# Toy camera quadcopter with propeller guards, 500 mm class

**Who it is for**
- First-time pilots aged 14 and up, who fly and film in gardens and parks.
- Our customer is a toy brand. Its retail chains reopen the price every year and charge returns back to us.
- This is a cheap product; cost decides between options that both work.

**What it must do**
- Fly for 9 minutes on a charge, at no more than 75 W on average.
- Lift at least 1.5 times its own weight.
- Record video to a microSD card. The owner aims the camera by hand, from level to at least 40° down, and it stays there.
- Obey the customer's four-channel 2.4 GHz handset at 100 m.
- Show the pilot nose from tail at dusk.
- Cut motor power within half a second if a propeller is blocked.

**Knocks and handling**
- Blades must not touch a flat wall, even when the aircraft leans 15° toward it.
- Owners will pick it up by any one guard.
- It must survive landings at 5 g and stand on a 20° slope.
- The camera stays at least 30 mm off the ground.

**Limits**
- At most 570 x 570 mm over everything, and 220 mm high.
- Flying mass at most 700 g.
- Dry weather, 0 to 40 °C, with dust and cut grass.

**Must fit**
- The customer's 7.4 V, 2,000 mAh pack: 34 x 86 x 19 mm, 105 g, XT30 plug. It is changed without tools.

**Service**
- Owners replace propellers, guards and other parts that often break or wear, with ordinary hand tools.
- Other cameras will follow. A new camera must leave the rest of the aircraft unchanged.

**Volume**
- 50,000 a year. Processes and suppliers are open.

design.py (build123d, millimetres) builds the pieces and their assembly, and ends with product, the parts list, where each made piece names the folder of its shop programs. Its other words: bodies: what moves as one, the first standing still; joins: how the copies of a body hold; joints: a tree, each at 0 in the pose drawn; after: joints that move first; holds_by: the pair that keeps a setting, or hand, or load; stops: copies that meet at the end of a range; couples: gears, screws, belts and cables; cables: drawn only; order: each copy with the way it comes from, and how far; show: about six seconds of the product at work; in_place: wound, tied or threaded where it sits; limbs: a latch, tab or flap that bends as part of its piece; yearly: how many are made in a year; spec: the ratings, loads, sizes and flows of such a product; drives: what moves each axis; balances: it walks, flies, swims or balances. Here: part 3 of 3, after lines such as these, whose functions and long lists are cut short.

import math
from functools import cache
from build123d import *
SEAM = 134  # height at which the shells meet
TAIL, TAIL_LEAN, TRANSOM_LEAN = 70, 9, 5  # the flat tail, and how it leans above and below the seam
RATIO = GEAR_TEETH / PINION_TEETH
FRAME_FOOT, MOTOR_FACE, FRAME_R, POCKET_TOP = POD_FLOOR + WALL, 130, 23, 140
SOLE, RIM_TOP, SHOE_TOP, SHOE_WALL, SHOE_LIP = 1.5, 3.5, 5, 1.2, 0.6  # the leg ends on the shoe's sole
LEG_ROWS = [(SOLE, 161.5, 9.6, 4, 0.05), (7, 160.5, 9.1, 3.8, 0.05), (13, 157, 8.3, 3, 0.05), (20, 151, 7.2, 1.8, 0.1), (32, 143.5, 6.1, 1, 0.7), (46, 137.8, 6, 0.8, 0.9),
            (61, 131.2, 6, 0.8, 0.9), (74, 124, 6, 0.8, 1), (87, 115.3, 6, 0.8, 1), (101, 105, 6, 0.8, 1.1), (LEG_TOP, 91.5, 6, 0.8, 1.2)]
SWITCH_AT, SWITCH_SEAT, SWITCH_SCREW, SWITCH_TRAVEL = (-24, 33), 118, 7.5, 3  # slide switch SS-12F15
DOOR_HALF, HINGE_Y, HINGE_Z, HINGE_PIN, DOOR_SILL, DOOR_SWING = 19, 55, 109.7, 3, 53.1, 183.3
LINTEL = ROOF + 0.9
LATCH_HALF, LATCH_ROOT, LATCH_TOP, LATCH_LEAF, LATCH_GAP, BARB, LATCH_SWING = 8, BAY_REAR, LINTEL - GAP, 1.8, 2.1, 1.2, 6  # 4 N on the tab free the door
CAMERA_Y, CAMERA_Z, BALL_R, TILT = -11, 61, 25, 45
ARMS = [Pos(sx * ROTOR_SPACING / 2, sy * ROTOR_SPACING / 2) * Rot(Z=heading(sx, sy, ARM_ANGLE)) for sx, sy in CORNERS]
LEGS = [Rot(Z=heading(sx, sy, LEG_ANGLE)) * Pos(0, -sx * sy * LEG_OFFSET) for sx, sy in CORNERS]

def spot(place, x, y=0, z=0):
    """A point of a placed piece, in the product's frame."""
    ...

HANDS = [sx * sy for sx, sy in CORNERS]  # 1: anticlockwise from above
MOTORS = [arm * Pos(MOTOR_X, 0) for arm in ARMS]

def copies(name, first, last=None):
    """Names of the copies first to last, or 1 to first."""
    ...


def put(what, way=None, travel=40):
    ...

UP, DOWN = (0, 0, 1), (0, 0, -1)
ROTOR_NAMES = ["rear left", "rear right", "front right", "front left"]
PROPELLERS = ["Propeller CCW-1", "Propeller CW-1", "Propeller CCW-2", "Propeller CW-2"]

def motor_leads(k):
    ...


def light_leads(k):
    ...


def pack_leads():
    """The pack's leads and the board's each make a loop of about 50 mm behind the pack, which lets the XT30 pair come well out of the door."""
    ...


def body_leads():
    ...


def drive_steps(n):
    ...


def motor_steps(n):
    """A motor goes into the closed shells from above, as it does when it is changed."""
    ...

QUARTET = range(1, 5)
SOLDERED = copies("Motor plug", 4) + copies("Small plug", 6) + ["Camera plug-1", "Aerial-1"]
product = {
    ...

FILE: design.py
    "joints": [
        *[{"name": f"{name} rotor", "type": "hinge", "on": "frame", "moves": f"{name} rotor", "at": list(spot(arm, 0, 0, SEAM)), "axis": list(UP)} for name, arm in zip(ROTOR_NAMES, ARMS)],
        *[{"name": f"{name} motor", "type": "hinge", "on": "frame", "moves": f"{name} armature", "at": list(spot(place, 0, 0, MOTOR_FACE)), "axis": list(UP)} for name, place in zip(ROTOR_NAMES, MOTORS)],
        {"name": "tilt", "type": "hinge", "on": "frame", "moves": "camera", "at": [0, CAMERA_Y, CAMERA_Z], "axis": [1, 0, 0], "range": [0, TILT], "holds_by": ["Friction washer-1", "Camera cradle-1"]},
        {"name": "door", "type": "hinge", "on": "frame", "moves": "door", "at": [0, HINGE_Y, HINGE_Z], "axis": [-1, 0, 0], "range": [0, DOOR_SWING], "after": {"latch": LATCH_SWING}, "holds_by": ["Battery door-1", "Upper shell-1"]},
        {"name": "power", "type": "slide", "on": "frame", "moves": "lever", "at": [*SWITCH_AT, SWITCH_SEAT], "axis": [0, 1, 0], "range": [0, SWITCH_TRAVEL], "holds_by": ["Switch lever-1", "Switch-1"]},
    ],
    "limbs": [{"name": "latch", "of": "Battery door-1", "box": [[-LATCH_HALF - 0.2, LATCH_ROOT + LATCH_LEAF + 0.5, LATCH_TOP - LATCH_LEAF - 0.7], [LATCH_HALF + 0.2, TAIL + 4, LINTEL + BARB + 0.2]],
               "at": [0, LATCH_ROOT + LATCH_LEAF, LATCH_TOP - LATCH_LEAF / 2], "axis": [-1, 0, 0], "range": [0, LATCH_SWING]}],
    "stops": [{"joint": "tilt", "at": 0, "between": ["Ball left half-1", "Camera cradle-1"]}, {"joint": "tilt", "at": TILT, "between": ["Ball left half-1", "Camera cradle-1"]},
              {"joint": "door", "at": 0, "between": ["Battery door-1", "Battery bay-1"]}, {"joint": "door", "at": DOOR_SWING, "between": ["Battery door-1", "Lower shell-1"]}],
    "couples": [{"follows": f"{name} motor", "drive": f"{name} rotor", "ratio": -RATIO, "between": [f"Pinion-{n}", f"Main gear-{n}"]} for n, name in zip(QUARTET, ROTOR_NAMES)],
    # 4.6 and 8.3 mN m at the motor, through 6 : 1 at 90%. Hovering takes 0.023 N m at 3900 rpm; at 4900 rpm a rotor lifts 2.6 N.
    # In hover a motor takes 2.5 A at 5.6 V and gives 10.4 W; air led down the can's bare flats carries off the other 3.5 W.
    "drives": [{"joint": f"{name} rotor", "by": [f"Motor-{n}", f"Motor shaft-{n}"], "rated": 0.025, "peak": 0.045, "speed": 29400, "brake": False} for n, name in zip(QUARTET, ROTOR_NAMES)],
    # Rails:  VBAT  7.4 V, 8 to 10 A in hover and 20 A at most, from the pack through its protection board, the XT30 pair and 16 AWG leads to J1.
    #         VSW   7.4 V, 0.3 A, from VBAT through fuse F1 (it holds 0.75 A, and 0.5 A at 70 C) and the slide switch on J2. It is the stop: without it the gates are pulled low and all motors stand.
    #         +3V3  3.3 V, 0.06 A, from the linear U4 on VSW (0.3 W lost), for controller U1, gyro U2, and radio U3 with its aerial on J13.
    #         VCAM  3.3 V, 0.2 A, from the short-proof step-down converter U5 on VSW, for the camera alone.
    # Loads:  motors, 5 A each, on J3 to J6, switched by Q1 to Q4, with flyback diodes, by 22 AWG pairs inside the arms to push-on terminals under the caps.
    #         U1 reads each motor's current on a shunt (R16 to R19), and stops all four when one takes over 7 A for 0.2 s: a blocked propeller.
    #         arm lights on J7 to J10 and nose lamp on J11, switched by Q5, by 28 AWG pairs.
    #         camera (supply, ground, shutter) on J12, by a three-core lead to the socket in the belly, where its own lead plugs in. There are no brakes or encoders.
    "cables": [lead for k in range(4) for lead in motor_leads(k) + light_leads(k)] + pack_leads() + body_leads(),
    "order": [
        put("Lower shell-1"), put(copies("Rear lens", 2) + copies("Front lens", 2), UP), put(copies("Light board", 4), UP), put(copies("Light screw", 8), UP),
        put(["Switch-1", "Switch lever-1"], UP), put(copies("Switch screw", 2), UP), put("Camera plug-2", DOWN), put("Battery door-1", UP),
        {"group": "pair", "steps": [put("Battery socket-1"), put("Battery plug-1", (-1, 0, 0))]}, {"put": ["@pair"], "path": [[0, -20, 0], [0, 0, 40]]},
        {"put": ["Battery-1"], "path": [[0, 0, 7.5], [0, -12.3, 0], [0, 0, 30]]},
        {"group": "bay", "steps": [put("Battery bay-1"), put(["Foam pad-1", *copies("Side pad", 2)], DOWN)]}, put("@bay", UP), {"put": ["Cable tie-1"], "in_place": "tied"},
        {"group": "board", "steps": [put("Main board-1"), put(SOLDERED, UP)]}, put("@board", UP), put(copies("Board screw", 4), UP),
        *[step for n in QUARTET for step in (drive_steps(n), put(f"@drive {n}", UP))], put("Nose lamp-1", UP),
        {"group": "top", "steps": [put("Upper shell-1"), put("Window-1", UP), put("Canopy-1", UP), put(copies("Canopy screw", 4), DOWN, 50)]}, put("@top", UP, 50), put(copies("Shell screw", 10), DOWN),
        *[put(f"Guard-{n}", spot(arm, 1) - arm.position, 45) for n, arm in zip(QUARTET, ARMS)], put(copies("Pod cover", 4), DOWN), put(copies("Pod screw", 16), DOWN),
        *[step for n in QUARTET for step in motor_steps(n)], put(copies("Motor terminal", 8), UP), put(copies("Pod cap", 4), UP), put(copies("Cap screw", 8), UP),
        put(PROPELLERS, UP), put(copies("Hub washer", 4), UP), put(copies("Hub nut", 4), UP), put(copies("Spinner", 4), UP),
        put(copies("Leg", 4), DOWN), put(copies("Leg screw", 8), DOWN), put(copies("Shoe", 4), DOWN),
        {"group": "ball", "steps": [put("Ball right half-1"), {"group": "optics", "steps": [put(["Camera module-1", "Camera lens-1"]), put("Lens ring-1", (0, -1, 0))]}, put("@optics", (1, 0, 0)),
                                    put("Ball left half-1", (1, 0, 0)), put(copies("Ball screw", 2), (1, 0, 0))]},
        {"group": "mount", "steps": [put("Camera cradle-1"), put(copies("Damper", 4), UP), put("Camera plate-1", UP), put("@ball", DOWN, 45), put(copies("Friction washer", 2), DOWN),
                                     *[put(f"Pivot {name}-{n}", (side, 0, 0)) for n, side in ((1, 1), (2, -1)) for name in ("sleeve", "washer", "screw")]]}, put("@mount", DOWN),
    ],
    "show": [
        {"light": True, "move": {"tilt": 30}, "seconds": 1},
        {"move": {f"{name} rotor": hand * 360 for name, hand in zip(ROTOR_NAMES, HANDS)}, "seconds": 1.5},
        {"move": {"tilt": 0, **{f"{name} rotor": hand * 2520 for name, hand in zip(ROTOR_NAMES, HANDS)}}, "seconds": 3.5, "steady": True},
    ],
    "spec": {"size": [520, 520, 190], "grams": 605, "volts": 7.4, "watts": 75, "run_hours": 0.15,
             "loads": [{"on": "Rotor shaft-1", "newtons": 2.7, "way": list(UP)}, {"on": "Leg-1", "newtons": 8, "way": list(UP), "at": list(spot(LEGS[0], LEG_ROWS[0][1] - 2, 0, SOLE))}]},
}
